Back from the contract lab that runs our chromatograph stacks. They measure traces of drugs and food toxins that an absorbance detector can't see. They want a fluorescence detector that follows the column and stands in the same stack. Plan on 1,500 a year. It is a premium instrument: performance comes first, but cost still counts.

**Stack.** The module is 345 mm wide and 435 mm deep, and repeats every 140 mm. Sockets may stand out 20 mm at the rear. Each module has two domes on top, 12 mm across and 2 mm high, 280 mm apart and 418 mm behind the front. The next module drops over them. One person lifts it: 12 kg at most. Two more modules of 12 kg may stand on it.

**Measurement.**
- Excitation 220 to 700 nm, emission 300 to 800 nm, both set by computer.
- Bandwidth 25 nm or less.
- A new wavelength pair within a second, during a run.

**Liquid.**
- Cell volume 10 µL at most, holding 15 bar, because another detector may follow.
- Water, methanol, ethanol and acetonitrile.
- 1/16 inch tube with 10-32 coned fittings.

**Handling.** Analysts take the cell out for cleaning, by hand. The front should open with less than 20 N at each hand. The cell must not go in wrongly, and nobody may meet UV light when it is out.

**Leaks.** Drips from the module above must pass safely through to a 6.5 mm bore hose. A leak of 2 mL inside must stop the pump.

**Services.** 100 to 240 V through a C14 inlet, 80 W rated at most. Rooms of 10 to 40 °C. IEC 61010-1 applies. LAN, the stack's CAN bus, remote and serial sockets, two analogue outputs.

We have the usual instrument maker's shop: assembly, electronics, turning and milling. Our suppliers cover sheet metal, castings, extrusions, plastics, rubber, foam, glass and optics, springs, printing and coating.

## Design

**What has to fit into 140 mm**

Two modules of 12 kg weigh 235 N. I design the top for 300 N and the cell for 20 bar, so both have a margin.

The height decides the layout. An optical unit with its lid is 81 mm high, and the grating motors hang 26 mm below it. A 30 mm power supply underneath would make 137 mm, but a steel case in this cabinet has only 129.5 mm inside. So the supply can't go under the optics. From front to back come 75 mm for tubes and leaks, then the optics, then the supply with the board above it. The cell faces forward, where the analyst works.

I don't want snap-fitted plastic to carry the stack. A case of 1 mm stainless sheet does it. The top cover lies on the case lid, whose bends begin where the side walls end, so the lid's edges cannot sink. The case stands on ribs in the base, close to four ring feet. With about 85 N of own weight, each foot takes (300 + 85) / 4 = 96 N on 94 mm², or 1 MPa. The two rear rings surround recesses 2.1 mm deep for the 2 mm domes, so the rings carry and the domes only locate.

**Choosing a wavelength without stopping**

A continuous xenon arc of 75 W would use up nearly all of the 80 W. A 20 W flash lamp leaves room for two 8 W motors and a 2 W fan.

Fixed filters can't cover the range, so both sides get a concave grating: 1200 lines/mm, arms of 80 mm, 60° between the beams. Wavelength is then 1443 nm × sin θ. The range of 220 to 800 nm needs 9° to 34°.

The obvious drive is a stepper that holds the grating still. One 1.8° step moves 350 nm by 44 nm, though, so 1 nm needs a reduction of over 40 with less than 0.04° of play. I spin each grating directly on a brushless motor instead, and let the moment of the flash choose the angle. A 4096-line encoder has 16,384 edges a turn, 0.54 nm apart at 350 nm. At about 4400 rpm, each microsecond of flash smears 0.65 nm. A new emission wavelength needs a new phase between the motors. Running one of them 1% fast slips it 264° a second, so 30° takes about 0.1 s. The price is balance: 1 g at 10 mm would pull 2 N once a turn. The aluminium mount therefore has a foot and a head that balance its grating.

The slits are 2 mm wide. Grating and arm give 10.4 nm per mm, so the band is at most 20.8 nm.

A fused silica lens of 12.5 mm focal length, 25 mm from slit and source, images the arc on the first slit. A second one does the same for the fluorescence, at 90° to the beam. Its 11 mm opening spreads the light to 35 mm at the grating, so a 32 mm grating catches most of it. A diode behind the cell measures each flash, to divide out flicker.

Walls keep excitation, sample and emission apart. One A356 casting holds them all, so the slits and gratings stay in place. Milled from solid it would start as 10 kg of aluminium and end near 1.5 kg. A gravity die casting, milled on four sides and painted matt black, suits 1,500 a year. It needs 2° of draft and at least 1 mm of stock on the milled faces. Bolting it to the case would pass on fan vibration and bend it when the stack loads the case. Two blocks of expanded polypropylene hold it instead, the upper one pressing 0.5 mm on its lid.

**Eight microlitres**

The cuvette is quartz, 6 mm square, with a 1 × 1 × 8 mm channel: 8 µL. Liquid enters low and leaves high, so bubbles rise out. At each end an FFKM O-ring of 1.5 mm cord is squeezed to 1.2 mm, or 20%, and fills 75% of its groove. At 20 bar the 5.1 mm seat pushes with 41 N on two M2.5 screws. The average tension across the quartz walls is 2 MPa × 1 / 5 = 0.4 MPa. The corners of the channel see much more, so every cell gets a pressure test. Glands, capillaries and ports are 316 steel, laser-welded without filler.

The cell hangs on a plate with two thumb screws. Its two dowels are placed unevenly: turned over, both miss their holes by 4 mm. A magnet in the plate closes a reed sensor, and without it the board must cut the power to lamp and photomultiplier, whatever the controller does.

**Drips and the front cover**

A funnel and hose lead drips from above into a pan behind the front. A gutter brings those from the cell. The floor falls 2° to a well, where 0.14 mL reaches a heated thermistor. A barbed spout takes the overflow before the pan fills.

The front cover has a smoked window, to show the fittings. A door hinged at one side would stand out 345 mm while someone works at the cell, so the cover pulls off. A polycarbonate ear at each side frees it. Its leaf, 1.2 mm thick, 24 mm wide and 4.6 mm free, needs about 6 N to clear the barb and 10 N at its stop.

The power button works a low-voltage switch through a rod, so no mains comes forward.

**Making and building it**

Cabinet and leak parts are injection moulded: PC-ABS V0 at 2.5 mm for most of the cabinet, polypropylene or PBT where solvent runs. They need draft, even walls and slides for side openings. Sheet parts are laser-cut and folded at a radius of one thickness, with clinched nuts. Barrels, ports and glands are turned; cell plate, holder and optic mounts are milled. Lamp, motors, gratings, lenses, photomultiplier, supply, fan and connectors are bought.

The optical unit is built and closed on the bench. The case receives supply, fan and board, then the lower foam, the optical unit, front wall, upper foam and lid. It goes into the base after the pan; rod, button, top and side panels follow. The pressure-tested cell and the front cover come last.

**Against the brief**

- Size: met. 345 × 435 mm with a 140 mm pitch; the BNC sockets stand out 11.6 of the 20 mm allowed.
- Domes: met, with 0.5 mm of play all round.
- Mass: met. Sheet steel 3 kg, aluminium 2, plastics and foam 1.7, bought units 1.7: between 8 and 9 kg, against 12.
- Two modules on top: to be tested. The feet see only 1 MPa, but the load steps sideways by 15 mm in the lid and 10 mm in the base, and plastic creeps. The bending and the creep at 40 °C must be worked out first.
- Wavelengths: the angles are met. The fixed 280 nm filter clears the 300 nm limit, but second-order light from above 280 nm can appear above 560 nm, and the excitation side has no filter. Before release both sides need long-pass filters that swing in for long wavelengths; the model has none. Useful light at the ends is to be tested.
- Bandwidth: met by geometry, 19 to 21 nm where 25 is allowed; the focus at the ends of the range is to be tested.
- Change within a second: to be tested.
- Cell volume: not shown. The cuvette takes 8 of the 10 µL. Each seal's groove leaves about 5 µL free, and the part of it that gets wet comes on top; to be tested. If the two add over 2 µL, the channel must become shorter. 15 bar: to be tested on each cell.
- Solvents and fittings: met. Liquid meets quartz, 316 steel, FFKM, PEEK and PTFE, through 10-32 coned ports. Outside that path, a splash of acetonitrile can craze the polycarbonate window, which still needs a resistant coat or another plastic.
- Cell out by hand: missed in part. Thumb screws and outlet turn by hand; the steel inlet nut needs a spanner. Before release the inlet must get the same finger-tight PEEK fitting as the outlet, which also grips a steel capillary and holds well over 20 bar.
- Front under 20 N: met when pressed at the middle of each ear, 10 N; close to the leaf it takes more. At 5 mm from the leaf's middle instead of 12, clearing the barb takes 6 × 12 / 5 = 14 N; only the ear's front edge needs over 20 N.
- Wrong insertion: met by the dowels. UV: to be tested. The cut-off depends on a single reed sensor, whose contact could stick closed. Before release a second one, with its own magnet, must cut the same power independently. The model doesn't show either change yet: it still has the steel inlet nut and only one reed sensor.
- Drips from above: met; the spout's barb fits the 6.5 mm hose. They fill the well on their way, so they stop the pump too.
- 2 mL leak: to be tested. The well needs only 0.14 mL, but a trickle along the pan's front wall could find the spout first. The spout's mouth cuts 1 mm into the floor, so a rib must be added to lead the trickle past.
- Power: met, 70 W rated against 80; it draws about 45 W. 100 to 240 V: not shown; the supply must be specified for that input.
- 40 °C: at half the fan's 38 m³/h, 45 W warms the air by 7 K; to be tested. At 10 °C the FFKM seals are stiffer, so the leak test must cover that too.
- IEC 61010-1: to be tested. The case and the optical casting are earthed.
- Sockets: met in the layout. Remote, serial and two analogue outputs are fixed to the rear wall; LAN and two CAN sockets come with the board's components, and board and wall have the holes for them.
- Cost: not costed. Sixteen injection moulds are a lot for 1,500 a year; they serve the fit and finish, but this stays open until they are quoted, and some must be merged if the price is too high.

design.py (build123d, millimetres) builds the pieces and their assembly, and ends with product, the parts list, where each made piece names the folder of its shop programs. Its other words: bodies: what moves as one, the first standing still; joins: how the copies of a body hold; joints: a tree, each at 0 in the pose drawn; after: joints that move first; holds_by: the pair that keeps a setting, or hand, or load; stops: copies that meet at the end of a range; order: each copy with the way it comes from, and how far; show: about six seconds of the product at work; comes_out: pulls right out; limbs: a latch, tab or flap that bends as part of its piece; carries: the load of its use; yearly: how many are made in a year; spec: the ratings, loads, sizes and flows of such a product; harnesses: wires and cables with their ends, holds and runs, cut to length. Part 1 of 3:

FILE: design.py
"""Stackable HPLC fluorescence detector: flash lamp, two grating monochromators, 8 uL cell,"""
from math import asin, cos, degrees, radians, sin, tan

from build123d import *

# Cabinet. Its pieces, the case and the optical body have their origin on the bench, under the middle of the front.
WIDTH, DEPTH, HEIGHT = 345, 435, 140
HALF, MID = WIDTH / 2, HEIGHT / 2
WALL, DRAFT = 2.5, 1
INNER_R, SHUT_OFF = WALL / 2, 3  # inside corners; lean of faces along which cavity and core shut
BAND = (16.5, 123.5)  # front cover and side panels
SHELL_X, SHELL_Y, SHELL_H, FOOT_H = 162.5, (8, 430), 15.5, 1  # top cover and base
TOP_Z, BASE_FLOOR = HEIGHT - SHELL_H, FOOT_H + WALL
ARCH_R, ARCH_Y = 70, -24
DOME_X, DOME_Y, DOME_R, DOME_H = 140, 418, 10, 2
FRONT_FOOT_Y = 85  # under the steel case, which carries the stack
LUG_X, LUG_W, LUG_H = (160.2, 162.3), 16, 19
HOOKS, HOOK_Z, HOOK_W, HOOK_TIP, HOOK_NECK = ((70, -1), (400, 1)), 115, 9, 157, 0.3  # y and side of each barb
SIDE_X, SEAM_Y = SHELL_X + 0.2, 10.4
TUBE_SLOT_Y, TUBE_SLOT_Z, TUBE_SLOT_W = 37, 108, 12
AIR_Y, AIR_PITCH, AIR_SLOTS = 122, 7.5, 33
PRY_Y, TAB_NOTCH_X, LABEL_X, LABEL_Z = (49, 58), (-110, 93, 136), (96.5, 149.5), (4.5, 12.5)
RIB_X, RIB_Y = (-110, -30, 20, 130), (150, 340)
COVER_D, WINDOW_H, TRIM_H, LAP = 10, 52, 3, 14
EAR_R, LEAF_X, LEAF_Y, LEAF_W, BARB_Y, CATCH_X, CATCH_SWING = 20, (166.5, 167.7), 6, 24, 33, 168, 4
EAR_STOP_X, EAR_STOP_L = (153.4, 165.4), 25
COVER_RIM, POCKET_WALL, POCKET_L, POCKET_END_X, BOND = 2.2, 1.4, 32, 168.5, 0.15
TONGUE_X, TONGUE_LEAD = (148, SIDE_X - 0.2), (3, 8)
NAME_X, NAME_W, NAME_T = -112, 72, 1
STATUS_X, STATUS_Z, STATUS_W, STATUS_H, STATUS_L = 143.5, 133.5, 11, 4, 62
BUTTON_X, BUTTON_Y, BUTTON_Z, BUTTON_W, BUTTON_H, BUTTON_D = -138.5, 7, 8.7, 20, 7.6, 7
ROD_W, ROD_H, STEM, STEM_Z, SWITCH_Y, SWITCH_HOLES = 5, 3, 2.8, 10, 92, (12, 20)

# Leak handling
PAN_X, PAN_Y, PAN_Z, PAN_WALL, DAM_Z = 153, 11, 17, 1.5, 23
PAN_LOW, PAN_FALL, WELL, WELL_Y, SENSOR_Z, SENSOR_H = 7, 0.035, 15, 45, 6, 19  # the floor falls to the sensor's well
CLIP_X, CLIP_Y, CLIP_W = 67, 17, 8  # holds the pan down beside the spout
SPOUT_X, SPOUT_Y, SPOUT_Z, SPOUT_L, SPOUT_D = 37, 23, 9.5, 21, 7.7
HOOD_X, HOOD_W, HOOD_WALL, HOOD_Y, HOOD_Z, HOOD_SCREWS = 79, 25, 1.8, (42, 54), (17.2, 27, 38, 50), ((73.5, 33), (84.5, 33))
FUNNEL, FUNNEL_TURN, FUNNEL_LUG, SPIGOT_L = (35, 29, 109), 22, 22, 17
HOSE_BORE, HOSE_D, HOSE_RUN, HOSE_BEND, HOSE_DROP = 6.5, 9, 67, 40, 98
GROMMET_Z = 24
GUTTER_Y, GUTTER_Z, GUTTER_VEE, GUTTER_T, FALL = (62, 96), 29.5, 6, 2, 3

# Steel case and what is screwed to it
SHEET, CASE_X, CASE_Y, CASE_Z = 1, 155, (75, 427), (6, HEIGHT - WALL)
FLOOR = CASE_Z[0] + SHEET
STEP_X, STEP_Y, BAY_X, BAY_Z = (-76, -65), 64, (-58, 12), (22, 120)
FLANGE_Y, LID_FLANGE, CLINCH_D, M3_CLEAR = 93, 15, 4.2, 3.4
WALL_SCREWS, LID_SCREWS = ((86, 62), (86, 104)), ((110, 128), (380, 128))  # y, z
REAR_FLANGE, REAR_Y, REAR_SCREWS = 12, CASE_Y[1] + 0.04, [(x, z) for x in (-147, 147) for z in (38, 112)]
MAINS_TIE = (-118, 370)
INLET, INLET_CUT = (-126, 38), (27.5, 32)
BLANK, BLANK_PITCH, LAMP_SLOTS = (-76, 74), 56, (-32, -38)
FAN_Y, FAN_Z, FAN_S, FAN_T, FAN_PITCH = 325, 88, 60, 25, 50
SUPPLY, SUPPLY_SIZE, SUPPLY_HOLES, TERMINAL_PITCH = (-10, 360), (129, 97, 30), (105, 77), 9.5
EARTH, OPTICS_EARTH, RING_T = (-120, 305), (105, 110), 1  # studs in the floor and the right wall
BOARD_X, BOARD_Y, BOARD_T, POST_H = (-42, 150), (296, 425.5), 1.6, 50
POSTS = ((-36, 302), (-36, 418), (71, 302), (71, 400), (144, 302), (144, 385))
BOARD_Z = FLOOR + POST_H
RJ45_X, DSUB_X, BNC_X = (-18, 3, 23), (53, 88), (114, 134)  # LAN and two CAN; remote and serial; analogue outputs
DSUB_H, JACK_PITCH, JACK_D, JACK_L = 12.5, 25, 2.84, 5  # IEC 60807-3 shell E, 4-40 jack screws
BNC_H, BNC_D, BNC_FLAT, BNC_L, BNC_NUT_T = 14, 12.7, 5.5, 8.7, 2.2  # 1/2-28 bush
SOCKET_Y, PEG_Y = CASE_Y[1] - SHEET, 416.4
DSUBS, BNCS = ([(x, BOARD_Z + BOARD_T + h / 2) for x in row] for row, h in ((DSUB_X, DSUB_H), (BNC_X, BNC_H)))
JACK_SCREWS = [(x + hand * JACK_PITCH / 2, z) for x, z in DSUBS for hand in (-1, 1)]
BOARD_PLUGS = {  # reference, place and nets
    "Supply": ("J1", (-34, 380), "VIN GND"), "Fan": ("J2", (-33, 364), "+24V GND"), "Switch": ("J3", (-33, 350), "SWITCH GND POWER_LED GND"),
    "Photomultiplier": ("J4", (-19, 338), "TUBE_5V GND GAIN"), "Cell sensor": ("J5", (-33, 338), "+3V3 CELL"),
    "Emission motor": ("J6", (-15, 303), "+24V GND EM_PWM EM_A EM_B EM_INDEX"), "Excitation motor": ("J7", (50, 303), "+24V GND EX_PWM EX_A EX_B EX_INDEX"),
    "Leak sensor": ("J8", (85, 303), "LEAK GND AMBIENT"), "Lamp": ("J9", (108, 303), "LAMP_24V GND TRIGGER LEVEL"), "Status": ("J10", (131, 303), "+5V RED GREEN"),
}
COAX_PLUGS, SMA_H = {"Anode": ("J11", (-33, 326), "ANODE GND"), "Reference": ("J12", (-33, 313), "DIODE GND")}, 9.5
FOAM_X, FOAM_Y, FOAM_Z, DUCT_Z = 152.8, (76.2, 284), (50, 113), 11.5
FOAM_BACK, FOAM_LEG_X, FOAM_TAIL_X = CASE_Y[1] - SHEET - 1.5, (114, 139), FOAM_X - 30
DUCTS = (((-147, -78), 70), ((-54, -2), 210), ((26, 96), 70))  # x span and front end

# Optics: 1200 lines/mm, arms of 80 at 60 degrees and slits of 2 pass a band of 20 nm
CELL_X, FACE_Y, BEAM_Z, CELL_REACH = -28, 77, 78, 30
LINES, ARM, DEVIATION, CONJUGATE, SLIT_W, SLIT_H = 1200, 80, 60, 25, 2, 6
GRATING_R = 94  # brings slit and image to focus at one arm each
EXCITATION_NM, EMISSION_NM = 350, 397  # the Raman band of water
BODY_Z, BODY_FLOOR, LAMP_X, CAST_DRAFT, STOCK, LID_T = (38, 117), 43, 88, 2, 1, 2
BODY_PLAN = ((-60, 73), (92, 73), (92, 184), (4, 184), (4, 268), (-63, 270), (-145, 213), (-143, 160), (-60, 160))
EXCITATION_ROOM = ((4, 82), (82, 82), (82, 179), (4, 179))
SAMPLE_ROOM = ((-55, 82), (-1, 82), (-1, 124), (-55, 124))
EMISSION_ROOM = ((-55, 129), (-1, 129), (-1, 263), (-60, 263), (-138, 209), (-138, 165), (-55, 165))
BODY_SCREWS = (*EXCITATION_ROOM, SAMPLE_ROOM[0], EMISSION_ROOM[0], EMISSION_ROOM[2], (-61, 266), (-141, 210.5), EMISSION_ROOM[5])
DRAIN, DRAIN_D, GUTTER_SCREWS = (CELL_X, 89), 6, ((CELL_X - 12, 126), (CELL_X + 12, 126))
CELL_OPENING = ((-21, 33), (-21, 6), (-3, -33), (21, -33), (21, -6), (3, 33))
OPENING_R, OPENING_DEPTH, LOCK_DEPTH, SPOT_D, SPOT = 5.5, 14, 22, 7, 0.5
BARREL_D, BARREL_L, BARREL_BORE, LENS_D, LENS_EDGE, SLIT_T, FILTER_T = 16, 42.5, 11, 12.7, 2, 0.3, 2
LOCK_AT, KEY_W = 29.5, 3  # a barrel's lock screw from its slit; the slit's key
LOCK_L, DOG_D, DOG_L = 6, 2.5, 1  # ISO 4028 M4 x 6
MOTOR_S, MOTOR_L, MOTOR_PITCH, PILOT_D, SHAFT_D, SHAFT_FLAT = 42, 26, 31, 22, 5, 2  # NEMA 17 flange
MOUNT_X, MOUNT_Z, MOUNT_W, MOUNT_H, MOUNT_SEAT = (-10.5, 17.5), 51, 20, 54, (11, 44)
MOUNT_REAMED, MOUNT_DRILLED, MOUNT_LOCK, MOUNT_PIN = 8.6, 9.1, 4.5, 6.5
OPTIC_T, GRATING_S, MIRROR_S = 6, 32, 30
SHIELD_D, SHIELD_WALL, SHIELD_SEAT, SHIELD_KEY, TUBE_HOLE, TUBE_PITCH = 35, 2, 1.5, (2.9, 13, 1.2), 30, 44
BAFFLE_D, DIODE_D = 14, 13.9  # one bore passes the beam and seats the TO-8 diode
LAMP_SCREWS, EARTH_SCREW = ((105, 50), (105, 106), (168, 50), (168, 106)), (85, 100)  # y, z
PAD_T, PAD_GAP, PAD_GRIP, PAD_NOTCH = 5, 3.5, 1.2, 9  # foam light seal squeezed 30 %
REED_D, REED_L, REED_X, REED_Y = 2.7, 10, -58, 80

# Flow cell, about the middle of its plate's back
PLATE_W, PLATE_H, PLATE_T, PLATE_R, DISC_D, DISC_T = 55, 80, 10, 3, 27, 0.5
PORT, THUMB = (-14, 27), (14, 24)  # outlet and upper screw; inlet and lower screw lie opposite
DOWELS, DOWEL_SEAT, DOWEL_HOLE, DOWEL_LEAD = ((22, 10), (-22, -14)), 2.98, 3.1, 6  # unevenly placed: the cell seats one way up only
HOLDER_SCREW, PORT_LOCK = (0, 7), 6.5
MAGNET, MAGNET_D, MAGNET_T = (-23, -23), 4, 2
HOLDER_W, HOLDER_H, HOLDER_L, SKIRT_D, SKIRT_L = 20, 27, 42, 17, 2.5
ENTRY_W, ENTRY_H, EXIT_D, EXIT_W, LIT_H, WEB = 6, 11, 8, 4, 7, 1
CUVETTE, CHANNEL, CUVETTE_L = 6, 1, 8  # 1 x 1 x 8 holds 8 uL
CORD, SEAL_GAP, SEAL_SEAT = 1.5, 1.2, (5.1, 1)  # O-ring squeezed 20 %, its groove 75 % full
GLAND_D, GLAND_T, GLAND_PITCH = 18, 3, 13
TUBE_D, TUBE_BORE, TUBE_BEND = 1.6, 0.2, 4  # 1/16 inch capillary
BUSH_D, BUSH_COLLAR, BUSH_L, BUSH_SOCKET, ORIFICE = 8, 10, 14, 1, 0.4
UNF_D, UNF_PITCH, UNF_CORE, PILOT, CONE = 4.83, 0.794, 4.05, 1.65, 40  # 10-32 coned port
THREAD_L, CORE_L, PORT_L = 5, 6.3, 11.8
SEAL_Z = CUVETTE_L / 2 + SEAL_GAP
GLAND_TIP = SEAL_Z - SEAL_SEAT[1]


def polar(start, length, angle):
    return start[0] + length * cos(radians(angle)), start[1] + length * sin(radians(angle))


def corners(middle, w, h):
    return [(middle[0] + i * w / 2, middle[1] + j * h / 2) for i in (-1, 1) for j in (-1, 1)]


def opposite(point):
    return [point, (-point[0], -point[1])]


def about(middle, size):
    return middle - size / 2, middle + size / 2


def grating_turn(nm):
    """Degrees from zero order at which a grating passes this wavelength."""
    return degrees(asin(nm * 1e-6 * LINES / 2 / cos(radians(DEVIATION / 2))))


# The light path in plan
SAMPLE = (CELL_X, FACE_Y + CELL_REACH)
GRATINGS = (polar(SAMPLE, ARM, 0), polar(SAMPLE, 2 * CONJUGATE + ARM, 90))
MIRROR = polar(GRATINGS[0], ARM - CONJUGATE, 180 - DEVIATION)
SLITS = (polar(MIRROR, CONJUGATE, 0), polar(SAMPLE, 2 * CONJUGATE, 90))
MULTIPLIER = polar(GRATINGS[1], ARM + SHIELD_D / 2, 270 - DEVIATION)
FACING = (180 - DEVIATION / 2 + grating_turn(EXCITATION_NM), 270 - DEVIATION / 2 + grating_turn(EMISSION_NM), -DEVIATION / 2)
LOCKS = (polar(SLITS[0], LOCK_AT, 0), polar(SLITS[1], LOCK_AT, 270))
MIRROR_KEY, SHIELD_PIN = polar(MIRROR, MOUNT_PIN, FACING[2] + 90), polar(MULTIPLIER, SHIELD_D / 2 + 0.5, 90 - DEVIATION)
REED = (REED_Y, BEAM_Z + MAGNET[1])
MOTOR_SCREWS = [p for g in GRATINGS for p in corners(g, MOTOR_PITCH, MOTOR_PITCH)]
TUBE_SCREWS = [polar(MULTIPLIER, TUBE_PITCH / 2, a) for a in (135, 315)]
LENS_SEAT, BARREL_END = CONJUGATE - LENS_EDGE / 2, -FILTER_T - 0.5
SHIELD_Z = (BODY_FLOOR - SHIELD_SEAT, BODY_Z[1] - PAD_GAP)
FUNNEL_AT = Pos(FUNNEL) * Rot(0, 0, FUNNEL_TURN)
FUNNEL_SCREW = polar(FUNNEL, FUNNEL_LUG, 90 + FUNNEL_TURN)
NAME_AT = Pos(NAME_X, SHELL_Y[0], TOP_Z) * Rot(-DRAFT, 0, 0)
CUT = Mode.SUBTRACT


def level(z):
    return Plane.XY.offset(z)


def front(y):
    """Sketch plane in x and z; depths count toward the viewer."""
    return Plane.XZ.offset(-y)


def side(x):
    return Plane.YZ.offset(x)


def outline(points, r=0):
    with BuildSketch() as sketch:
        Polygon(*points, align=None)
        if r:
            fillet(sketch.vertices(), r)
    return sketch.sketch


def rect(u, v, r=0):
    (u0, u1), (v0, v1) = sorted(u), sorted(v)
    return outline([(u0, v0), (u1, v0), (u1, v1), (u0, v1)], r)


def discs(d, *points):
    with BuildSketch() as sketch:
        with Locations(*(points or [(0, 0)])):
            Circle(d / 2)
    return sketch.sketch


def slots(middle, length, count, width=3, pitch=6):
    with BuildSketch() as sketch:
        with Locations(middle), GridLocations(pitch, 0, count, 1):
            SlotOverall(length, width, rotation=90)
    return sketch.sketch


def prism(sketch, plane, depth, draft=0):
    """A sketch extruded from a plane, narrowing by the draft."""
    with BuildPart() as solid:
        extrude(sketch, abs(depth), dir=(0, 0, 1), taper=draft)
        if depth < 0:
            mirror(about=Plane.XY, mode=Mode.REPLACE)
    return plane.location * solid.part


def block(x, y, z):
    return prism(rect(x, y), level(z[0]), z[1] - z[0])


def turned(*profile):
    """A profile of (diameter, z) revolved about z."""
    with BuildPart() as solid:
        with BuildSketch(Plane.XZ):
            Polygon(*[(d / 2, z) for d, z in profile], align=None)
        revolve()
    return solid.part


def tubing(path, d, bore):
    with BuildPart() as tube:
        with BuildSketch(Plane(path @ 0, z_dir=path % 0)):
            Circle(d / 2)
            Circle(bore / 2, mode=CUT)
        sweep(path=path)
    return tube.part


# ---- Cabinet ----

def hollow(sketch, plane, depth, draft=DRAFT):
    """The inside of a moulding, its floor rounded into its walls."""
    with BuildPart() as room:
        add(prism(sketch, plane, depth, draft))
        fillet(room.faces().sort_by(Axis(plane.origin, plane.z_dir * depth))[-1].edges(), INNER_R)
    return room.part


def shell_plan(inset):
    with BuildSketch() as plan:
        add(rect(about(0, 2 * (SHELL_X - inset)), (SHELL_Y[0] + inset, SHELL_Y[1] - inset)))
        add(discs(2 * (ARCH_R + inset), (0, ARCH_Y)), mode=CUT)
        fillet(plan.vertices(), 1.5)
    return plan.sketch


def shell_hollow(rim, height):
    return hollow(shell_plan(WALL), level(rim), height - WALL * height / abs(height))


def lug_windows(hand, z):
    return [block((hand * HOOK_TIP, hand * WIDTH), (y + barb * (HOOK_NECK + 0.1), y - barb * 2), about(z, HOOK_W + 0.2)) for y, barb in HOOKS]


def shell(rim, height, hook_z):
    """Top cover and base: a tray with an arched recess and four lugs for the side panels' hooks."""
    up = 1 if height > 0 else -1
    with BuildPart() as tray:
        add(prism(shell_plan(0), level(rim), height, DRAFT))
        fillet(tray.faces().sort_by(Axis.Z)[-1 if up > 0 else 0].edges(), 0.8)
        add(shell_hollow(rim, height), mode=CUT)
        for hand in (-1, 1):
            for y, _ in HOOKS:
                add(prism(rect([hand * x for x in LUG_X], about(y, LUG_W)), level(rim), -up * LUG_H, 0.6))
            add(lug_windows(hand, hook_z), mode=CUT)
    return tray.part


def status_window():
    return prism(rect(about(STATUS_X, STATUS_W + 0.2), about(STATUS_Z, STATUS_H + 0.2)), front(PAN_Y), 40)


def pry_notches():
    return [block((hand * CASE_X, hand * HALF), PRY_Y, (TOP_Z, TOP_Z + 1.2)) for hand in (-1, 1)]


def make_top_cover():
    with BuildPart() as top:
        add(shell(TOP_Z, SHELL_H, HOOK_Z))
        with Locations(*[(x, DOME_Y, HEIGHT + DOME_H - DOME_R) for x in (-DOME_X, DOME_X)]):
            add(dome())
        add(NAME_AT * block(about(0, NAME_W + 0.6), (-1, NAME_T), (-1, SHELL_H + 1)), mode=CUT)
        add(status_window(), mode=CUT)
        add(pry_notches(), mode=CUT)
        add(prism(discs(7, FUNNEL_SCREW), level(CASE_Z[1]), WALL - SHELL_H, DRAFT))  # funnel boss
        add(prism(discs(2.4, FUNNEL_SCREW), level(TOP_Z), 10, 0.5), mode=CUT)
    return top.part


def dome():
    with BuildPart() as cap:
        Sphere(DOME_R)
        split(bisect_by=level(DOME_R - DOME_H))
    return cap.part


def base_notches():
    spout = prism(rect(about(SPOUT_X, 9.2), (SPOUT_Y, SPOUT_Y + 22)), level(SHELL_H), BASE_FLOOR - SHELL_H, SHUT_OFF)
    return [spout] + [block(about(x, 8), (SHELL_Y[0] - 1, PAN_Y), (SHELL_H - 1, SHELL_H)) for x in TAB_NOTCH_X]


def clip_window():
    """Opens the floor under the barb of the pan's clip."""
    return prism(rect(about(CLIP_X, CLIP_W + 1), (CLIP_Y - 0.5, CLIP_Y + 2.5)), level(-10), PAN_Z + 10.1, 0.6)


def base_windows():
    """The button's opening and the recess for the serial label."""
    return [prism(rect(about(BUTTON_X, BUTTON_W + 0.6), about(BUTTON_Z, BUTTON_H + 0.6)), front(PAN_Y), 40), prism(rect(LABEL_X, LABEL_Z, 1), front(SHELL_Y[0] + 0.6), 40)]


def make_base():
    with BuildPart() as base:
        add(shell(SHELL_H, FOOT_H - SHELL_H, HEIGHT - HOOK_Z))
        feet = [(x, y) for y in (DOME_Y, FRONT_FOOT_Y) for x in (-DOME_X, DOME_X)]
        add(prism(discs(17, *feet) - discs(13, *feet), level(0), FOOT_H))
        add(prism(discs(13, *feet[:2]), level(FOOT_H), 1.1), mode=CUT)  # takes the domes of the module below
        for x in RIB_X:  # ribs carry the case and the pan, and stop the case at the front
            stop = (STEP_Y if x < STEP_X[0] else CASE_Y[0]) - 0.2
            add(block(about(x, 1.5), (stop, SHELL_Y[1] - 2), (BASE_FLOOR, CASE_Z[0])))
            add(prism(rect(about(x, 1.5), (stop - 22, stop)), level(BASE_FLOOR), pan_floor(x) - PAN_WALL - BASE_FLOOR, 0.6))
        for hand in (-1, 1):  # ribs under and beside the case's side walls
            add(block(about(hand * (CASE_X - 5), 1.5), (CASE_Y[0], SHELL_Y[1] - 2), (BASE_FLOOR, CASE_Z[0])))
            for y in RIB_Y:
                add(prism(rect((hand * (CASE_X + 0.3), hand * (SHELL_X - 1)), about(y, 1.5)), level(BASE_FLOOR), 10, 0.6))
        back, barb, top = CLIP_Y - 1.8, CLIP_Y + 0.8, PAN_Z + 2.5
        clip = [(back - 0.3, BASE_FLOOR), (barb, BASE_FLOOR), (barb, PAN_Z + 0.6), (CLIP_Y - 0.3, top), (back, top)]
        add(prism(outline(clip), side(0), HALF) & prism(rect(about(CLIP_X, CLIP_W), about(CLIP_Y, 6)), level(BASE_FLOOR), top, 0.6))
        add([*base_windows(), *base_notches(), clip_window()], mode=CUT)
    return base.part


def side_hollow():
    return hollow(rect((SEAM_Y + WALL, DEPTH - WALL), (BAND[0] + WALL, BAND[1] - WALL), 1.5), side(SIDE_X), HALF - WALL - SIDE_X)


def side_notches():
    ear = discs(2 * EAR_R + 1.2, (SEAM_Y, MID))
    slot = rect((0, TUBE_SLOT_Y), about(TUBE_SLOT_Z, TUBE_SLOT_W), TUBE_SLOT_W / 2 - 0.5)
    return [prism(notch, side(HALF), SIDE_X - HALF, SHUT_OFF) for notch in (ear, slot)]


def hook_notch(y, barb):
    return rect((LUG_X[0] - 0.1, SIDE_X), (y + barb * HOOK_NECK, y + barb * 3))


def make_right_panel():
    inner = HALF - WALL
    with BuildPart() as panel:
        add(prism(rect((SEAM_Y, DEPTH), BAND, 1.5), side(SIDE_X), HALF - SIDE_X, DRAFT))
        fillet(panel.faces().sort_by(Axis.X)[-1].edges(), 1)
        add(side_hollow(), mode=CUT)
        rim = discs(2 * (BARB_Y - SEAM_Y - 0.2), (SEAM_Y, MID)) & rect((SEAM_Y + 1, DEPTH), BAND)
        add(prism(rim, side(inner), CATCH_X - inner))  # the cover's barb catches behind this rim
        add(side_notches(), mode=CUT)
        for y, barb in HOOKS:
            ramp = outline([(HOOK_TIP, y - barb * 0.1), (HOOK_TIP + 2.5, y + barb), (HOOK_TIP, y + barb)])
            for z in (HOOK_Z, HEIGHT - HOOK_Z):
                add(prism(rect(about(y, 2), about(z, HOOK_W)), side(inner), HOOK_TIP - inner, 0.5))
                add([prism(s, level(z - HOOK_W / 2), HOOK_W) for s in (hook_notch(y, barb), ramp)], mode=CUT)
        add(air_slots(), mode=CUT)
    return panel.part


def air_slots():
    """The fan draws through those on the left; the lamp's air leaves on the right."""
    with BuildSketch() as row:
        with Locations(*[(SIDE_X + 4.3, AIR_Y + k * AIR_PITCH) for k in range(AIR_SLOTS)]):
            Rectangle(5, 4)
    return prism(row.sketch, level(BAND[0] - 1), WALL + 2)


def make_left_panel():
    with BuildPart() as panel:
        add(make_right_panel())
        mirror(about=Plane.YZ, mode=Mode.REPLACE)
    return panel.part


def cover_hollow():
    return hollow(rect(about(0, WIDTH - 2 * COVER_RIM), (BAND[0] + COVER_RIM, BAND[1] - COVER_RIM), 1.8), front(COVER_D), COVER_D - WALL, SHUT_OFF)


def cover_band(z):
    """The part of the front cover's skin between two heights."""
    with BuildPart() as band:
        add(prism(rect((-HALF, HALF), BAND, 2.5), front(COVER_D), COVER_D, DRAFT))
        fillet(band.faces().sort_by(Axis.Y)[0].edges(), 2)
        add(cover_hollow(), mode=CUT)
        add(prism(rect((-WIDTH, WIDTH), z), front(COVER_D), COVER_D, 0.6), mode=Mode.INTERSECT)
    return band.part


def make_cover_rail():
    return cover_band((MID + WINDOW_H / 2 + TRIM_H, HEIGHT))


def make_trim():
    return cover_band((MID + WINDOW_H / 2, MID + WINDOW_H / 2 + TRIM_H))


def make_window():
    with BuildPart() as window:
        add(cover_band(about(MID, WINDOW_H)))
        for up in (-1, 1):  # laps, to which trims and rails are bonded
            edge = MID + up * WINDOW_H / 2
            add(block(about(0, WIDTH - 2 * WALL - 4), (WALL, WALL + 2), (edge - up * 2, edge + up * LAP)))
        for hand in (-1, 1):  # stops behind the release ears
            for z in about(MID, LEAF_W):
                add(prism(rect([hand * x for x in EAR_STOP_X], about(z, 1.6)), front(WALL), -EAR_STOP_L, 0.55))
        for hand in (-1, 1):  # each catch's root is keyed and bonded in a pocket, whose open corners clear its gate
            rib = rect(about(hand * (LEAF_X[0] - BOND - POCKET_WALL / 2), POCKET_WALL), about(MID, POCKET_L))
            ends = [rect((hand * POCKET_END_X, hand * (HALF - 1)), about(z, POCKET_WALL)) for z in about(MID, 2 * (EAR_R + BOND) + POCKET_WALL)]
            add([prism(wall, front(WALL), WALL - LEAF_Y, 0.55) for wall in (rib, *ends)])
        x, y, (across, along) = TONGUE_X[1], WALL + EAR_STOP_L, TONGUE_LEAD
        for hand in (-1, 1):  # tapered tongues centre the cover between the side panels
            for z in about(MID, WINDOW_H - 2):
                add(prism(rect([hand * x for x in TONGUE_X], about(z, 1.8)), front(WALL), -EAR_STOP_L, 0.55))
                add(prism(outline([(hand * x, y - along), (hand * x, y), (hand * (x - across), y)]), level(z - 1), 2), mode=CUT)
    return window.part


def ear(inset):
    return discs(2 * (EAR_R - inset), (SEAM_Y, MID)) & rect((SEAM_Y + 0.2 + inset, DEPTH), BAND)


def ear_hollow(wall=1.6):
    return prism(ear(wall), side(LEAF_X[0]), HALF - LEAF_X[0] - wall, DRAFT)


def make_catch():
    back, face = LEAF_X
    with BuildPart() as catch:
        add(prism(ear(0), side(back), HALF - back, DRAFT))
        fillet(catch.faces().sort_by(Axis.X)[-1].edges(), 0.6)
        add(ear_hollow(), mode=CUT)
        add(block(LEAF_X, (LEAF_Y - 1, SEAM_Y + 1), about(MID, LEAF_W)))  # leaf spring
        add(prism(rect((0, LEAF_Y), about(MID, 2 * EAR_R)), side(back), HALF - back, DRAFT) & cover_hollow())  # the root fills the window's corner
        barb = [(back, BARB_Y - 4), (face, BARB_Y - 4), (face, BARB_Y), (CATCH_X + 1, BARB_Y), (CATCH_X + 1, BARB_Y + 0.6), (back + 0.7, BARB_Y + 4), (back, BARB_Y + 4)]
        add(prism(outline(barb), level(MID - 4), 8))
    return catch.part


def make_name_plate():
    with BuildPart() as plate:
        add(prism(rect(about(0, NAME_W), (0, SHELL_H), 0.5), front(NAME_T), NAME_T))
    return plate.part


def make_status_pipe():
    with BuildPart() as pipe:
        for up in (-1, 1):
            add(prism(rect(about(0, STATUS_W), (0, STATUS_L)), level(0), up * STATUS_H / 2, DRAFT))
    return pipe.part


def make_button():
    with BuildPart() as button:
        add(prism(rect(about(0, BUTTON_W), about(0, BUTTON_H), 0.8), front(BUTTON_D), BUTTON_D, 0.6))
        fillet(button.faces().sort_by(Axis.Y)[0].edges(), 0.5)
        for hand in (-1, 1):
            add(prism(rect((hand * 4, hand * 8.5), about(0, BUTTON_H - 3), 0.5), front(BUTTON_D), BUTTON_D - 1.5, DRAFT), mode=CUT)
        add(prism(rect(about(0, ROD_W + 0.3), about(0, ROD_H + 0.3)), front(BUTTON_D), BUTTON_D, 0.6), mode=CUT)
    return button.part


def stem_socket(length):
    """Four crush ribs stand 0.1 each into the switch's stem."""
    with BuildSketch() as socket:
        with Locations((0, STEM_Z - BUTTON_Z)):
            Rectangle(STEM + 0.2, STEM + 0.2)
            with PolarLocations(STEM / 2 + 0.3, 4):
                Circle(0.4, mode=CUT)
    return prism(socket.sketch, front(SWITCH_Y - BUTTON_Y - 6), -length)


def make_push_rod():
    """Light pipe from the switch's lit stem to the face of the button."""
    end = SWITCH_Y - BUTTON_Y - 2
    with BuildPart() as rod:
        add(block(about(0, ROD_W), (0, end - 5), about(0, ROD_H)))
        add(prism(rect(about(0, 6), (end - 6, end)), level(-ROD_H / 2), 5.5, 0.6))  # socket
        add(stem_socket(4), mode=CUT)
    return rod.part


# ---- Leak handling ----

def pan_plan(inset):
    left, rear = STEP_Y - 0.3 - inset, CASE_Y[0] - 0.3 - inset
    with BuildSketch() as plan:
        add(outline([(-HALF, PAN_Y + inset), (HALF, PAN_Y + inset), (HALF, rear), (STEP_X[1] + 1 + inset / 2, rear), (STEP_X[0] + 1 + inset / 2, left), (-HALF, left)]))
        add(rect((inset - PAN_X, PAN_X - inset), (0, DEPTH)), mode=Mode.INTERSECT)
        add(discs(2 * (ARCH_R + WALL + 0.4 + inset), (0, ARCH_Y)), mode=CUT)
        add(rect((0, CLIP_X + CLIP_W + inset), (0, CLIP_Y + inset)), mode=CUT)
        fillet(plan.vertices(), 2)
    return plan.sketch


def pan_floor(x):
    return PAN_LOW + PAN_FALL * abs(x - HOOD_X)


def pan_form(inset):
    """The pan's outside, or with its wall as the inset, its hollow."""
    floor = [(x, pan_floor(x) - PAN_WALL + inset) for x in (-HALF, HOOD_X, HALF)]
    well = rect(about(HOOD_X, WELL - 2 * inset), about(WELL_Y, WELL - 2 * inset), 4 - inset)
    with BuildPart() as form:
        add(prism(pan_plan(inset), level(PAN_Z), BASE_FLOOR - PAN_Z, DRAFT))
        add(prism(outline([*floor, (HALF, 0), (-HALF, 0)]), front(DEPTH), DEPTH), mode=CUT)
        add(prism(well, level(SPOUT_Z), BASE_FLOOR + inset - SPOUT_Z, DRAFT))
    return form.part


def spout_bore():
    return prism(discs(4.4, (SPOUT_X, SPOUT_Z)), front(SPOUT_Y), PAN_WALL - SPOUT_L, 0.6)


def make_leak_pan():
    with BuildPart() as pan:
        add(pan_form(0))
        dam = (discs(2 * (ARCH_R + WALL + 1.8), (0, ARCH_Y)) - discs(2 * (ARCH_R + WALL + 0.5), (0, ARCH_Y))) & rect((-55, 55), (0, DEPTH))
        add(prism(dam, level(PAN_Z), DAM_Z - PAN_Z, DRAFT))
        with Locations(Pos(SPOUT_X, SPOUT_Y, SPOUT_Z) * Rot(-90, 0, 0)):  # for 6.5 mm drain hose; its barb, 1.18 x the bore
            add(turned((0, 0), (HOSE_BORE - 0.3, 0), (SPOUT_D, 3.5), (SPOUT_D - 0.4, 4), (SPOUT_D, SPOUT_L), (0, SPOUT_L)))
        add(pan_form(PAN_WALL), mode=CUT)
        add(spout_bore(), mode=CUT)
    return pan.part


def gutter_form(inset):
    """The gutter's outside, or with its wall as the inset, its hollow."""
    vee = outline([(0, 0), (PLATE_W, 2 * GUTTER_VEE), (-PLATE_W, 2 * GUTTER_VEE)])
    lip = Pos(CELL_X, GUTTER_Y[0], GUTTER_Z - GUTTER_T + inset) * Rot(FALL, 0, 0)
    with BuildPart() as form:
        add(prism(rect(about(CELL_X, PLATE_W + 2 * inset), [y - inset for y in GUTTER_Y]), level(BODY_Z[0]), -2 * GUTTER_VEE, DRAFT))
        add(lip * prism(vee, front(-5), -PLATE_W), mode=Mode.INTERSECT)
    return form.part


def make_gutter():
    """Leads what drips from the cell's room and from its plate through the front wall into the pan."""
    under = level(BODY_Z[0])
    with BuildPart() as gutter:
        add(gutter_form(0))
        add(prism(discs(2.5, (CELL_X, GUTTER_Y[0] + 2)), level(GUTTER_Z), -4.5, 3))  # drip nose
        add(prism(rect(about(CELL_X, 34), (GUTTER_Y[1] - 5, GUTTER_SCREWS[0][1] + 5), 3), under, -GUTTER_T, DRAFT))
        add(prism(discs(M3_CLEAR, *GUTTER_SCREWS), under, -GUTTER_T), mode=CUT)
        add(gutter_form(GUTTER_T), mode=CUT)
    return gutter.part


def hood_form(inset):
    """Tower with a sloping nose, open at the back and underneath."""
    (nose, face), (low, eave, ridge, top) = HOOD_Y, HOOD_Z
    chin = low + (CASE_Y[0] - nose - inset) * tan(radians(SHUT_OFF))  # the lower edge rises to the nose
    profile = [(nose + inset, chin), (CASE_Y[0], low), (CASE_Y[0], top), (face + inset, top), (face + inset, ridge - inset / 2), (nose + inset, eave - inset / 2)]
    with BuildPart() as form:
        add(prism(rect(about(HOOD_X, HOOD_W - 2 * inset), (low - inset, top - inset)), front(CASE_Y[0]), CASE_Y[0] - nose, 0.6))
        add(prism(outline(profile), side(0), HALF), mode=Mode.INTERSECT)
    return form.part


def hood_hollow():
    with BuildPart() as room:
        add(hood_form(HOOD_WALL))
        mouths = room.faces().sort_by(Axis.Y)[-1].edges() + room.faces().sort_by(Axis.Z)[0].edges()
        fillet(room.edges() - mouths, HOOD_WALL / 2)
    return room.part


def make_sensor_hood():
    wall, edge = CASE_Y[0], HOOD_X + HOOD_W / 2
    finger = polar(FUNNEL, HOSE_RUN, FUNNEL_TURN)[0] + HOSE_D / 2
    with BuildPart() as hood:
        add(hood_form(0))
        add(hood_hollow(), mode=CUT)
        add(prism(discs(5.6, *HOOD_SCREWS), front(HOOD_Y[0]), HOOD_Y[0] - wall, 0.5) & hood_form(1))
        add(prism(discs(2.3, *HOOD_SCREWS), front(wall), 22.5, 0.5), mode=CUT)
        add(prism(rect(about(HOOD_X, 14), (SENSOR_Z + SENSOR_H, HOOD_Z[1])), front(HOOD_Y[0] + 1), -4, 0.6))  # the sensor butts on this ledge
        add(block((edge - 1, finger + 1), (wall - 2, wall), (HOOD_Z[0], HOOD_Z[3] - 0.1)))  # channel for the hose
        add(prism(rect((finger, finger + 2.4), (HOOD_Z[0], HOOD_Z[3])), front(wall), 25, 0.6))
        fillet(hood.edges().filter_by(Axis.Z).filter_by_position(Axis.Y, *about(wall - 2, 0.1)), HOOD_WALL / 2)
    return hood.part


def funnel_cores():
    top = TOP_Z - FUNNEL[2]
    return [turned((0, -2.6), (5.4, -2.6), (5.8, 5), (19, top - 2), (19.2, top), (0, top)), prism(discs(3.2, (0, FUNNEL_LUG)), level(top), -2)]


def spigot_bore():
    return prism(discs(4.4), side(SPIGOT_L), -SPIGOT_L, 0.6)


def make_funnel():
    top = TOP_Z - FUNNEL[2]
    with BuildPart() as funnel:
        add(turned((0, -4.2), (8.4, -4.2), (8.8, 4.4), (22, top - 2.6), (22.2, top), (0, top)))
        shank, barb, tip = HOSE_BORE + 0.3, HOSE_BORE + 0.7, HOSE_BORE - 0.3
        with Locations(Plane.YZ):  # barb for 6.5 mm drain hose
            add(turned((0, 0), (shank, 0), (shank, SPIGOT_L - 4), (barb, SPIGOT_L - 4), (tip, SPIGOT_L), (0, SPIGOT_L)))
        add(prism(rect((-6, 6), (0, FUNNEL_LUG + 8), 2), level(top), -2))  # ribbed lug
        add([prism(rect(about(x, 1.5), (0, FUNNEL_LUG + 5)), level(top - 2), -6, DRAFT) for x in about(0, 9)])
        add([*funnel_cores(), spigot_bore()], mode=CUT)
    return funnel.part


def make_drain_hose():
    with BuildLine() as run:
        FilletPolyline((9, 0, 0), (HOSE_RUN, 0, 0), (HOSE_RUN, 0, -HOSE_DROP), radius=HOSE_BEND)
    path = run.wire()
    with BuildPart() as hose:
        add(tubing(path, HOSE_D - 1.2, HOSE_BORE))
        with BuildSketch(*[Plane(path @ (k / 40), z_dir=path % (k / 40)) for k in range(3, 40)]):
            Circle(HOSE_D / 2)
            Circle(HOSE_BORE / 2 + 0.3, mode=CUT)
        extrude(amount=1.6)
    return hose.part


# ---- Case ----

def folded(points, plane, length):
    """Sheet along a middle line, with an inside radius of one thickness."""
    with BuildSketch() as section:
        with BuildLine():
            FilletPolyline(*points, radius=1.5 * SHEET)
        trace(line_width=SHEET)
    return prism(section.sketch, plane, length)


def step_tab(z):
    """Closes the case over and under the front wall's step."""
    x = 5 - CASE_X
    return prism(outline([(x, STEP_Y), (STEP_X[0], STEP_Y), (STEP_X[1], CASE_Y[0]), (x, CASE_Y[0])]), level(z), SHEET)


def blank_screws():
    return [(x, BLANK[1]) for x in about(BLANK[0], BLANK_PITCH)]


def dee(w, h, r):
    """Outline of a D-sub, whose sides lean 10 degrees."""
    lean = h * tan(radians(10))
    return outline([((lean - w) / 2, -h / 2), ((w - lean) / 2, -h / 2), ((w + lean) / 2, h / 2), ((-w - lean) / 2, h / 2)], r)


def bnc_bush(play=0):
    return discs(BNC_D + 2 * play) & rect(about(0, 2 * BNC_D), (-BNC_FLAT - play, BNC_D))


def rear_openings():
    z = BOARD_Z + BOARD_T
    with BuildSketch() as openings:
        add(rect(about(INLET[0], INLET_CUT[0]), about(INLET[1], INLET_CUT[1]), 1))  # IEC 60320 C14
        with Locations(BLANK):
            add(outline([(-19, -9), (19, -9), (22, 9), (-22, 9)], 4))
        add(discs(M3_CLEAR, *blank_screws()))
        for x in LAMP_SLOTS:
            add(slots((x, z + 7), 16, 1))
        add([rect(about(x, 17), (z - 0.5, z + 15.5), 0.5) for x in RJ45_X])
        with Locations(*DSUBS):  # IEC 60807-3 cut-out for rear mounting
            add(dee(19.7, 11.4, 3.3))
        add(discs(3.1, *JACK_SCREWS))
        with Locations(*BNCS):  # the flat takes the bayonet's twist
            add(bnc_bush(0.1))
        add([slots((INLET[0], 78), 24, 6, pitch=5.5), slots((60, 32), 22, 24), discs(CLINCH_D, *REAR_SCREWS)])
    return openings.sketch


def make_case():
    x, z, top, rear = CASE_X - SHEET / 2, CASE_Z[0] + SHEET / 2, CASE_Z[1] - SHEET, CASE_Y[1] - SHEET / 2
    with BuildPart() as case:
        add(folded([(-x, top - SHEET), (-x, z), (x, z), (x, top - SHEET)], front(CASE_Y[0]), CASE_Y[0] - CASE_Y[1] + 3))
        add(folded([(rear - 10, z), (rear, z), (rear, top)], side(3 - CASE_X), 2 * CASE_X - 6))
        for hand in (-1, 1):  # the side walls turn in behind the rear wall
            add(folded([(hand * x, rear - 10), (hand * x, REAR_Y + SHEET / 2), (hand * (CASE_X - REAR_FLANGE), REAR_Y + SHEET / 2)], level(BAND[0]), BAND[1] - BAND[0]))
        add(prism(discs(M3_CLEAR, *REAR_SCREWS), front(REAR_Y), -SHEET), mode=CUT)
        add(step_tab(CASE_Z[0]))
        add(prism(rear_openings(), front(CASE_Y[1]), SHEET), mode=CUT)
        add(prism(discs(M3_CLEAR, *WALL_SCREWS) + discs(CLINCH_D, *LID_SCREWS), side(-CASE_X), 2 * CASE_X), mode=CUT)
        with BuildSketch(side(-CASE_X)):  # fan grille
            add([slots((FAN_Y, FAN_Z), 40, 8, 4.5, 6.5), discs(5.2, *corners((FAN_Y, FAN_Z), FAN_PITCH, FAN_PITCH))])
        with BuildSketch(side(CASE_X - SHEET)):  # the air that cools the lamp leaves here
            add([slots((MIRROR[1], BEAM_Z), 40, 10, 4.5, 6.5), discs(4, OPTICS_EARTH)])
        with BuildSketch(level(CASE_Z[0])):
            add(discs(M3_CLEAR, *POSTS, *corners(SUPPLY, *SUPPLY_HOLES), *[(BUTTON_X, SWITCH_Y + y) for y in SWITCH_HOLES]))
            add([discs(4, EARTH), slots(MAINS_TIE, 7, 2, 2.5, 7)])
        extrude(amount=SHEET, mode=CUT)
    return case.part


def make_case_lid():
    x, z, low = CASE_X + SHEET / 2, CASE_Z[1] - SHEET / 2, CASE_Z[1] - LID_FLANGE
    rear = CASE_Y[1] - 1.5 * SHEET - 0.1
    with BuildPart() as lid:
        add(folded([(-x, low), (-x, z), (x, z), (x, low)], front(CASE_Y[0]), CASE_Y[0] - CASE_Y[1] + 4))
        add(folded([(rear - 10, z), (rear, z), (rear, low)], side(3 - CASE_X), 2 * CASE_X - 6))  # backs the rear wall's top edge
        add(step_tab(CASE_Z[1] - SHEET))
        add(prism(discs(M3_CLEAR, *LID_SCREWS), side(-HALF), WIDTH), mode=CUT)
    return lid.part


def make_front_wall():
    x, near, far = CASE_X - 1.5 * SHEET, STEP_Y + SHEET / 2, CASE_Y[0] + SHEET / 2
    with BuildPart() as wall:
        add(folded([(-x, FLANGE_Y), (-x, near), (STEP_X[0], near), (STEP_X[1], far), (x, far), (x, FLANGE_Y)], level(FLOOR + 1), CASE_Z[1] - FLOOR - 2.1))
        with BuildSketch(front(CASE_Y[0] + SHEET)):
            add(rect(BAY_X, BAY_Z, 2))
            add(rect(about(BUTTON_X, ROD_W + 2), (0, STEM_Z + 3)))  # passes the push rod
            add([discs(3.2, *HOOD_SCREWS), discs(8, (HOOD_X, GROMMET_Z)), discs(3.1, (STATUS_X, STATUS_Z))])
        extrude(amount=CASE_Y[0] + SHEET - STEP_Y, mode=CUT)
        add(prism(discs(CLINCH_D, *WALL_SCREWS), side(-HALF), WIDTH), mode=CUT)
    return wall.part


def make_blanking_plate():
    with BuildPart() as plate:
        with BuildSketch():
            RectangleRounded(BLANK_PITCH + 11, 24, 2)
            with GridLocations(BLANK_PITCH, 0, 2, 1):
                Circle(CLINCH_D / 2, mode=CUT)
        extrude(amount=SHEET)
    return plate.part


def foam_plan(x, tail, back):
    """A block round the optical unit, and a narrower part that runs on to the rear of the case."""
    with BuildSketch() as plan:
        add([rect(x, FOAM_Y), rect(tail, (FOAM_Y[1], back))])
        fillet(plan.vertices(), 4)
    return plan.sketch


def make_lower_foam():
    top = level(FOAM_Z[0])
    with BuildPart() as foam:
        add(prism(foam_plan((-FOAM_X, FOAM_X), FOAM_LEG_X, FOAM_BACK), level(FLOOR), FOAM_Z[0] - FLOOR, DRAFT))
        add(prism(outline(BODY_PLAN, 5), level(BODY_Z[1] + STOCK), BODY_Z[0] - BODY_Z[1] - STOCK, CAST_DRAFT), mode=CUT)
        for x, y in DUCTS:  # room for motors, wires and air
            add(prism(rect(x, (y, DEPTH), 4), top, DUCT_Z - FOAM_Z[0], DRAFT), mode=CUT)
        add(prism(rect((-HALF, BUTTON_X + 12), (0, SWITCH_Y + 50), 4), top, -FOAM_Z[0], DRAFT), mode=CUT)
        add(prism(rect(about(CELL_X, PLATE_W + 3), (0, GUTTER_SCREWS[0][1] + 7), 4), top, BAY_Z[0] - FOAM_Z[0], DRAFT), mode=CUT)  # room for the gutter
    return foam.part


def make_upper_foam():
    under, lid = level(FOAM_Z[1]), BODY_Z[1] + LID_T
    with BuildPart() as foam:
        add(prism(foam_plan((2 - FOAM_X, FOAM_TAIL_X), (-FOAM_TAIL_X, FOAM_TAIL_X), FOAM_BACK - SHEET), level(CASE_Z[1] - SHEET), FOAM_Z[1] + SHEET - CASE_Z[1], DRAFT))
        with BuildSketch(mode=Mode.PRIVATE) as pocket:
            add(outline(BODY_PLAN, 5))
            offset(amount=0.2)
        add(prism(pocket.sketch, under, lid - 0.5 - FOAM_Z[1], DRAFT), mode=CUT)  # presses 0.5 on the optical lid
        add(prism(discs(8, *BODY_SCREWS), under, lid + 3 - FOAM_Z[1], DRAFT), mode=CUT)
    return foam.part


def make_main_board():
    with BuildPart() as board:
        with BuildSketch():
            add(rect(BOARD_X, BOARD_Y))
            add(discs(3.2, *POSTS), mode=CUT)
            for sockets, d, pitch, y in ((RJ45_X[:1], 3.2, 11.4, 416.1), (RJ45_X[1:], 3.2, 11.4, 419.4), (DSUB_X, 3.2, JACK_PITCH, PEG_Y), (BNC_X, 2, 10.2, 418.4)):  # the sockets' pegs
                add(discs(d, *[(x, y) for middle in sockets for x in about(middle, pitch)]), mode=CUT)
            for _, middle, _ in COAX_PLUGS.values():
                add(discs(1.6, middle, *corners(middle, 5.08, 5.08)), mode=CUT)
        extrude(amount=BOARD_T)
    return board.part


# ---- Optical unit ----

def optical_room(plan, fall=0):
    """One room of the optical body; its floor may fall toward the front."""
    top = BODY_Z[1] + STOCK
    with BuildPart() as room:
        add(prism(outline(plan, 10), level(top), BODY_Z[0] - top, CAST_DRAFT))
        split(bisect_by=Plane(Pos(*DRAIN, BODY_FLOOR) * Rot(fall, 0, 0)))
        fillet(room.faces().sort_by(Axis.Z)[0].edges(), 2)
    return room.part


def optical_rooms():
    return [optical_room(EXCITATION_ROOM), optical_room(SAMPLE_ROOM, FALL), optical_room(EMISSION_ROOM)]


def optical_casting():
    top = BODY_Z[1] + STOCK
    with BuildPart() as casting:
        add(prism(outline(BODY_PLAN, 5), level(top), BODY_Z[0] - STOCK - top, CAST_DRAFT))
        add(optical_rooms(), mode=CUT)
        for x, y in LOCKS:
            with Locations((x, y, BODY_FLOOR)):
                Cone(5.5 + (top - BODY_FLOOR) * tan(radians(CAST_DRAFT)), 5.5, top - BODY_FLOOR, align=(Align.CENTER, Align.CENTER, Align.MIN))
    return casting.part


def on_face(points):
    """Points of the flow cell, as x and z on the optical body's face."""
    return [(CELL_X + x, BEAM_Z + z) for x, z in points]


def make_optical_body():
    top, floor, face = level(BODY_Z[1]), level(BODY_FLOOR), front(FACE_Y)
    with BuildPart() as body:
        add(optical_casting())
        add(block((-HALF, LAMP_X), (FACE_Y, DEPTH), BODY_Z), mode=Mode.INTERSECT)
        for sketch, plane, depth in (
            (discs(3, *BODY_SCREWS), top, -8), (discs(2.5, *BODY_SCREWS), top, -10),
            (discs(6, *LOCKS), top, -LOCK_DEPTH), (discs(4, *LOCKS), top, BEAM_Z - BODY_Z[1]),
            (discs(PILOT_D, *GRATINGS) + discs(M3_CLEAR, *MOTOR_SCREWS) + discs(SHAFT_D - 0.02, MIRROR), floor, -6),
            (discs(DOWEL_SEAT, MIRROR_KEY, SHIELD_PIN), floor, -6),
            (discs(DRAIN_D, DRAIN) + discs(2.5, *GUTTER_SCREWS), level(BODY_Z[0]), 9), (discs(3, *GUTTER_SCREWS), level(BODY_Z[0]), 7),
            (discs(SPOT_D, *MOTOR_SCREWS), floor, -SPOT),
            (discs(TUBE_HOLE, MULTIPLIER) + discs(3, *TUBE_SCREWS), floor, -6),
            (discs(SHIELD_D + 0.25, MULTIPLIER), floor, -SHIELD_SEAT),
            (outline(on_face(CELL_OPENING), OPENING_R), face, -OPENING_DEPTH),
            (discs(3, *on_face(opposite(THUMB))) + discs(DOWEL_HOLE, *on_face(DOWELS)), face, -OPENING_DEPTH),
            (discs(BARREL_D, (CELL_X, BEAM_Z)), front(SAMPLE[1]), -2 * CONJUGATE),
            (discs(BARREL_D, (MIRROR[1], BEAM_Z)), side(LAMP_X), -20), (discs(3, *LAMP_SCREWS, EARTH_SCREW), side(LAMP_X), -15),
            (discs(BAFFLE_D, (SAMPLE[1], BEAM_Z)), side(BODY_PLAN[0][0]), ARM),
            (discs(REED_D + 0.1, REED), side(REED_X + REED_L + 0.5), -2 * REED_L),
        ):
            add(prism(sketch, plane, depth), mode=CUT)
        with Locations(*at(face, on_face(DOWELS))):
            add(turned((0, 0), (DOWEL_LEAD, 0), (0, -DOWEL_LEAD / 2)), mode=CUT)
    return body.part

def make_optical_lid():
    with BuildPart() as lid:
        with BuildSketch():
            add(outline([(min(x, LAMP_X), max(y, FACE_Y + 0.3)) for x, y in BODY_PLAN], 5))
            add(discs(M3_CLEAR, *BODY_SCREWS), mode=CUT)
        extrude(amount=LID_T)
    return lid.part


def make_barrel():
    """Condenser barrel: the slit lies at z = 0, the lens one conjugate up."""
    d, seat, low = BARREL_D - 0.04, LENS_D + 0.1, BARREL_END
    high = low + BARREL_L
    with BuildPart() as barrel:
        add(turned((seat, low), (d - 0.6, low), (d, low + 0.3), (d, high - 0.3), (d - 0.6, high), (seat, high),
                   (seat, LENS_SEAT), (BARREL_BORE, LENS_SEAT), (BARREL_BORE, SLIT_T), (seat, SLIT_T)))
        add(block(about(0, KEY_W), (0, BARREL_D), (low, SLIT_T)), mode=CUT)  # takes the slit's key
        add(prism(discs(DOG_D + 0.05, (0, LOCK_AT)), front(0), -BARREL_D), mode=CUT)  # the lock screw's dog sets focus and turn
    return barrel.part


def make_slit():
    with BuildPart() as slit:
        with BuildSketch():
            Circle(LENS_D / 2)
            add(rect(about(0, KEY_W - 0.1), (0, BARREL_D / 2 - 0.4)))
            Rectangle(SLIT_W, SLIT_H, mode=CUT)
        extrude(amount=SLIT_T)
    return slit.part


def make_optic_mount():
    """Seats a square optic by its back and lower edge, with its face on the axis of the bore. Foot and head balance a grating."""
    with BuildPart() as mount:
        add(block(MOUNT_X, about(0, MOUNT_W), (0, MOUNT_H)))
        add(block((-OPTIC_T, MOUNT_X[1]), about(0, MOUNT_W), MOUNT_SEAT), mode=CUT)
        add(prism(discs(SHAFT_D - 0.2) + discs(2.8, *opposite((0, MOUNT_PIN))), level(0), MOUNT_DRILLED), mode=CUT)  # stands on the shaft's end
        add(prism(discs(SHAFT_D + 0.02) + discs(3.03, *opposite((0, MOUNT_PIN))), level(0), MOUNT_REAMED), mode=CUT)
        add(prism(discs(3, (0, MOUNT_LOCK)), side(0), MOUNT_W), mode=CUT)
    return mount.part


def make_shield():
    """Light shield round the photomultiplier, with the exit slit and under it a keyway."""
    (width, length, depth), foot = SHIELD_KEY, SHIELD_Z[0] - BEAM_Z
    with BuildPart() as shield:
        add(prism(discs(SHIELD_D) - discs(SHIELD_D - 2 * SHIELD_WALL), level(foot), SHIELD_Z[1] - SHIELD_Z[0]))
        add(prism(slots((0, 0), SLIT_H + SLIT_W, 1, SLIT_W), side(0), SHIELD_D), mode=CUT)
        add(prism(slots((0, foot), length, 1, width), side(SHIELD_D / 2), -depth), mode=CUT)
    return shield.part


def pad_plan():
    """The emission room's corners, a little further out."""
    return [(v.X, v.Y) for v in (e @ 0 for e in outline(EMISSION_ROOM).wire().offset_2d(PAD_GRIP, Kind.INTERSECTION).order_edges())]


def make_light_seal():
    """Plugs the emission room under the lid, and closes the top of the shield."""
    with BuildPart() as pad:
        add(prism(outline(pad_plan(), 10) - discs(PAD_NOTCH, LOCKS[1]), level(0), PAD_T))
    return pad.part


# ---- Flow cell ----

def make_cell_plate():
    face = front(-PLATE_T)
    with BuildPart() as plate:
        with BuildSketch(front(0)):
            RectangleRounded(PLATE_W, PLATE_H, PLATE_R)
            add([discs(BUSH_D, *opposite(PORT)), discs(M3_CLEAR, *opposite(THUMB), *opposite(HOLDER_SCREW))], mode=CUT)
        extrude(amount=PLATE_T)
        add(prism(discs(DISC_D + 0.4), face, -DISC_T), mode=CUT)
        add(prism(discs(6.5, *opposite(HOLDER_SCREW)), face, -4), mode=CUT)
        add(prism(discs(DOWEL_SEAT, *DOWELS), front(0), 6), mode=CUT)
        add(prism(discs(2.8, *DOWELS), front(0), 7), mode=CUT)
        add(prism(discs(MAGNET_D + 0.1, MAGNET), front(0), MAGNET_T + 0.2), mode=CUT)
        for x, z in opposite(PORT):  # lock screws of the ports
            add(prism(discs(4, (x, PORT_LOCK - PLATE_T)), level(z), z), mode=CUT)
    return plate.part


def make_cell_disc():
    with BuildPart() as disc:
        with BuildSketch():
            Circle(DISC_D / 2)
            add(discs(3, *opposite((0, DISC_D / 2))), mode=CUT)
        extrude(amount=DISC_T)
    return disc.part
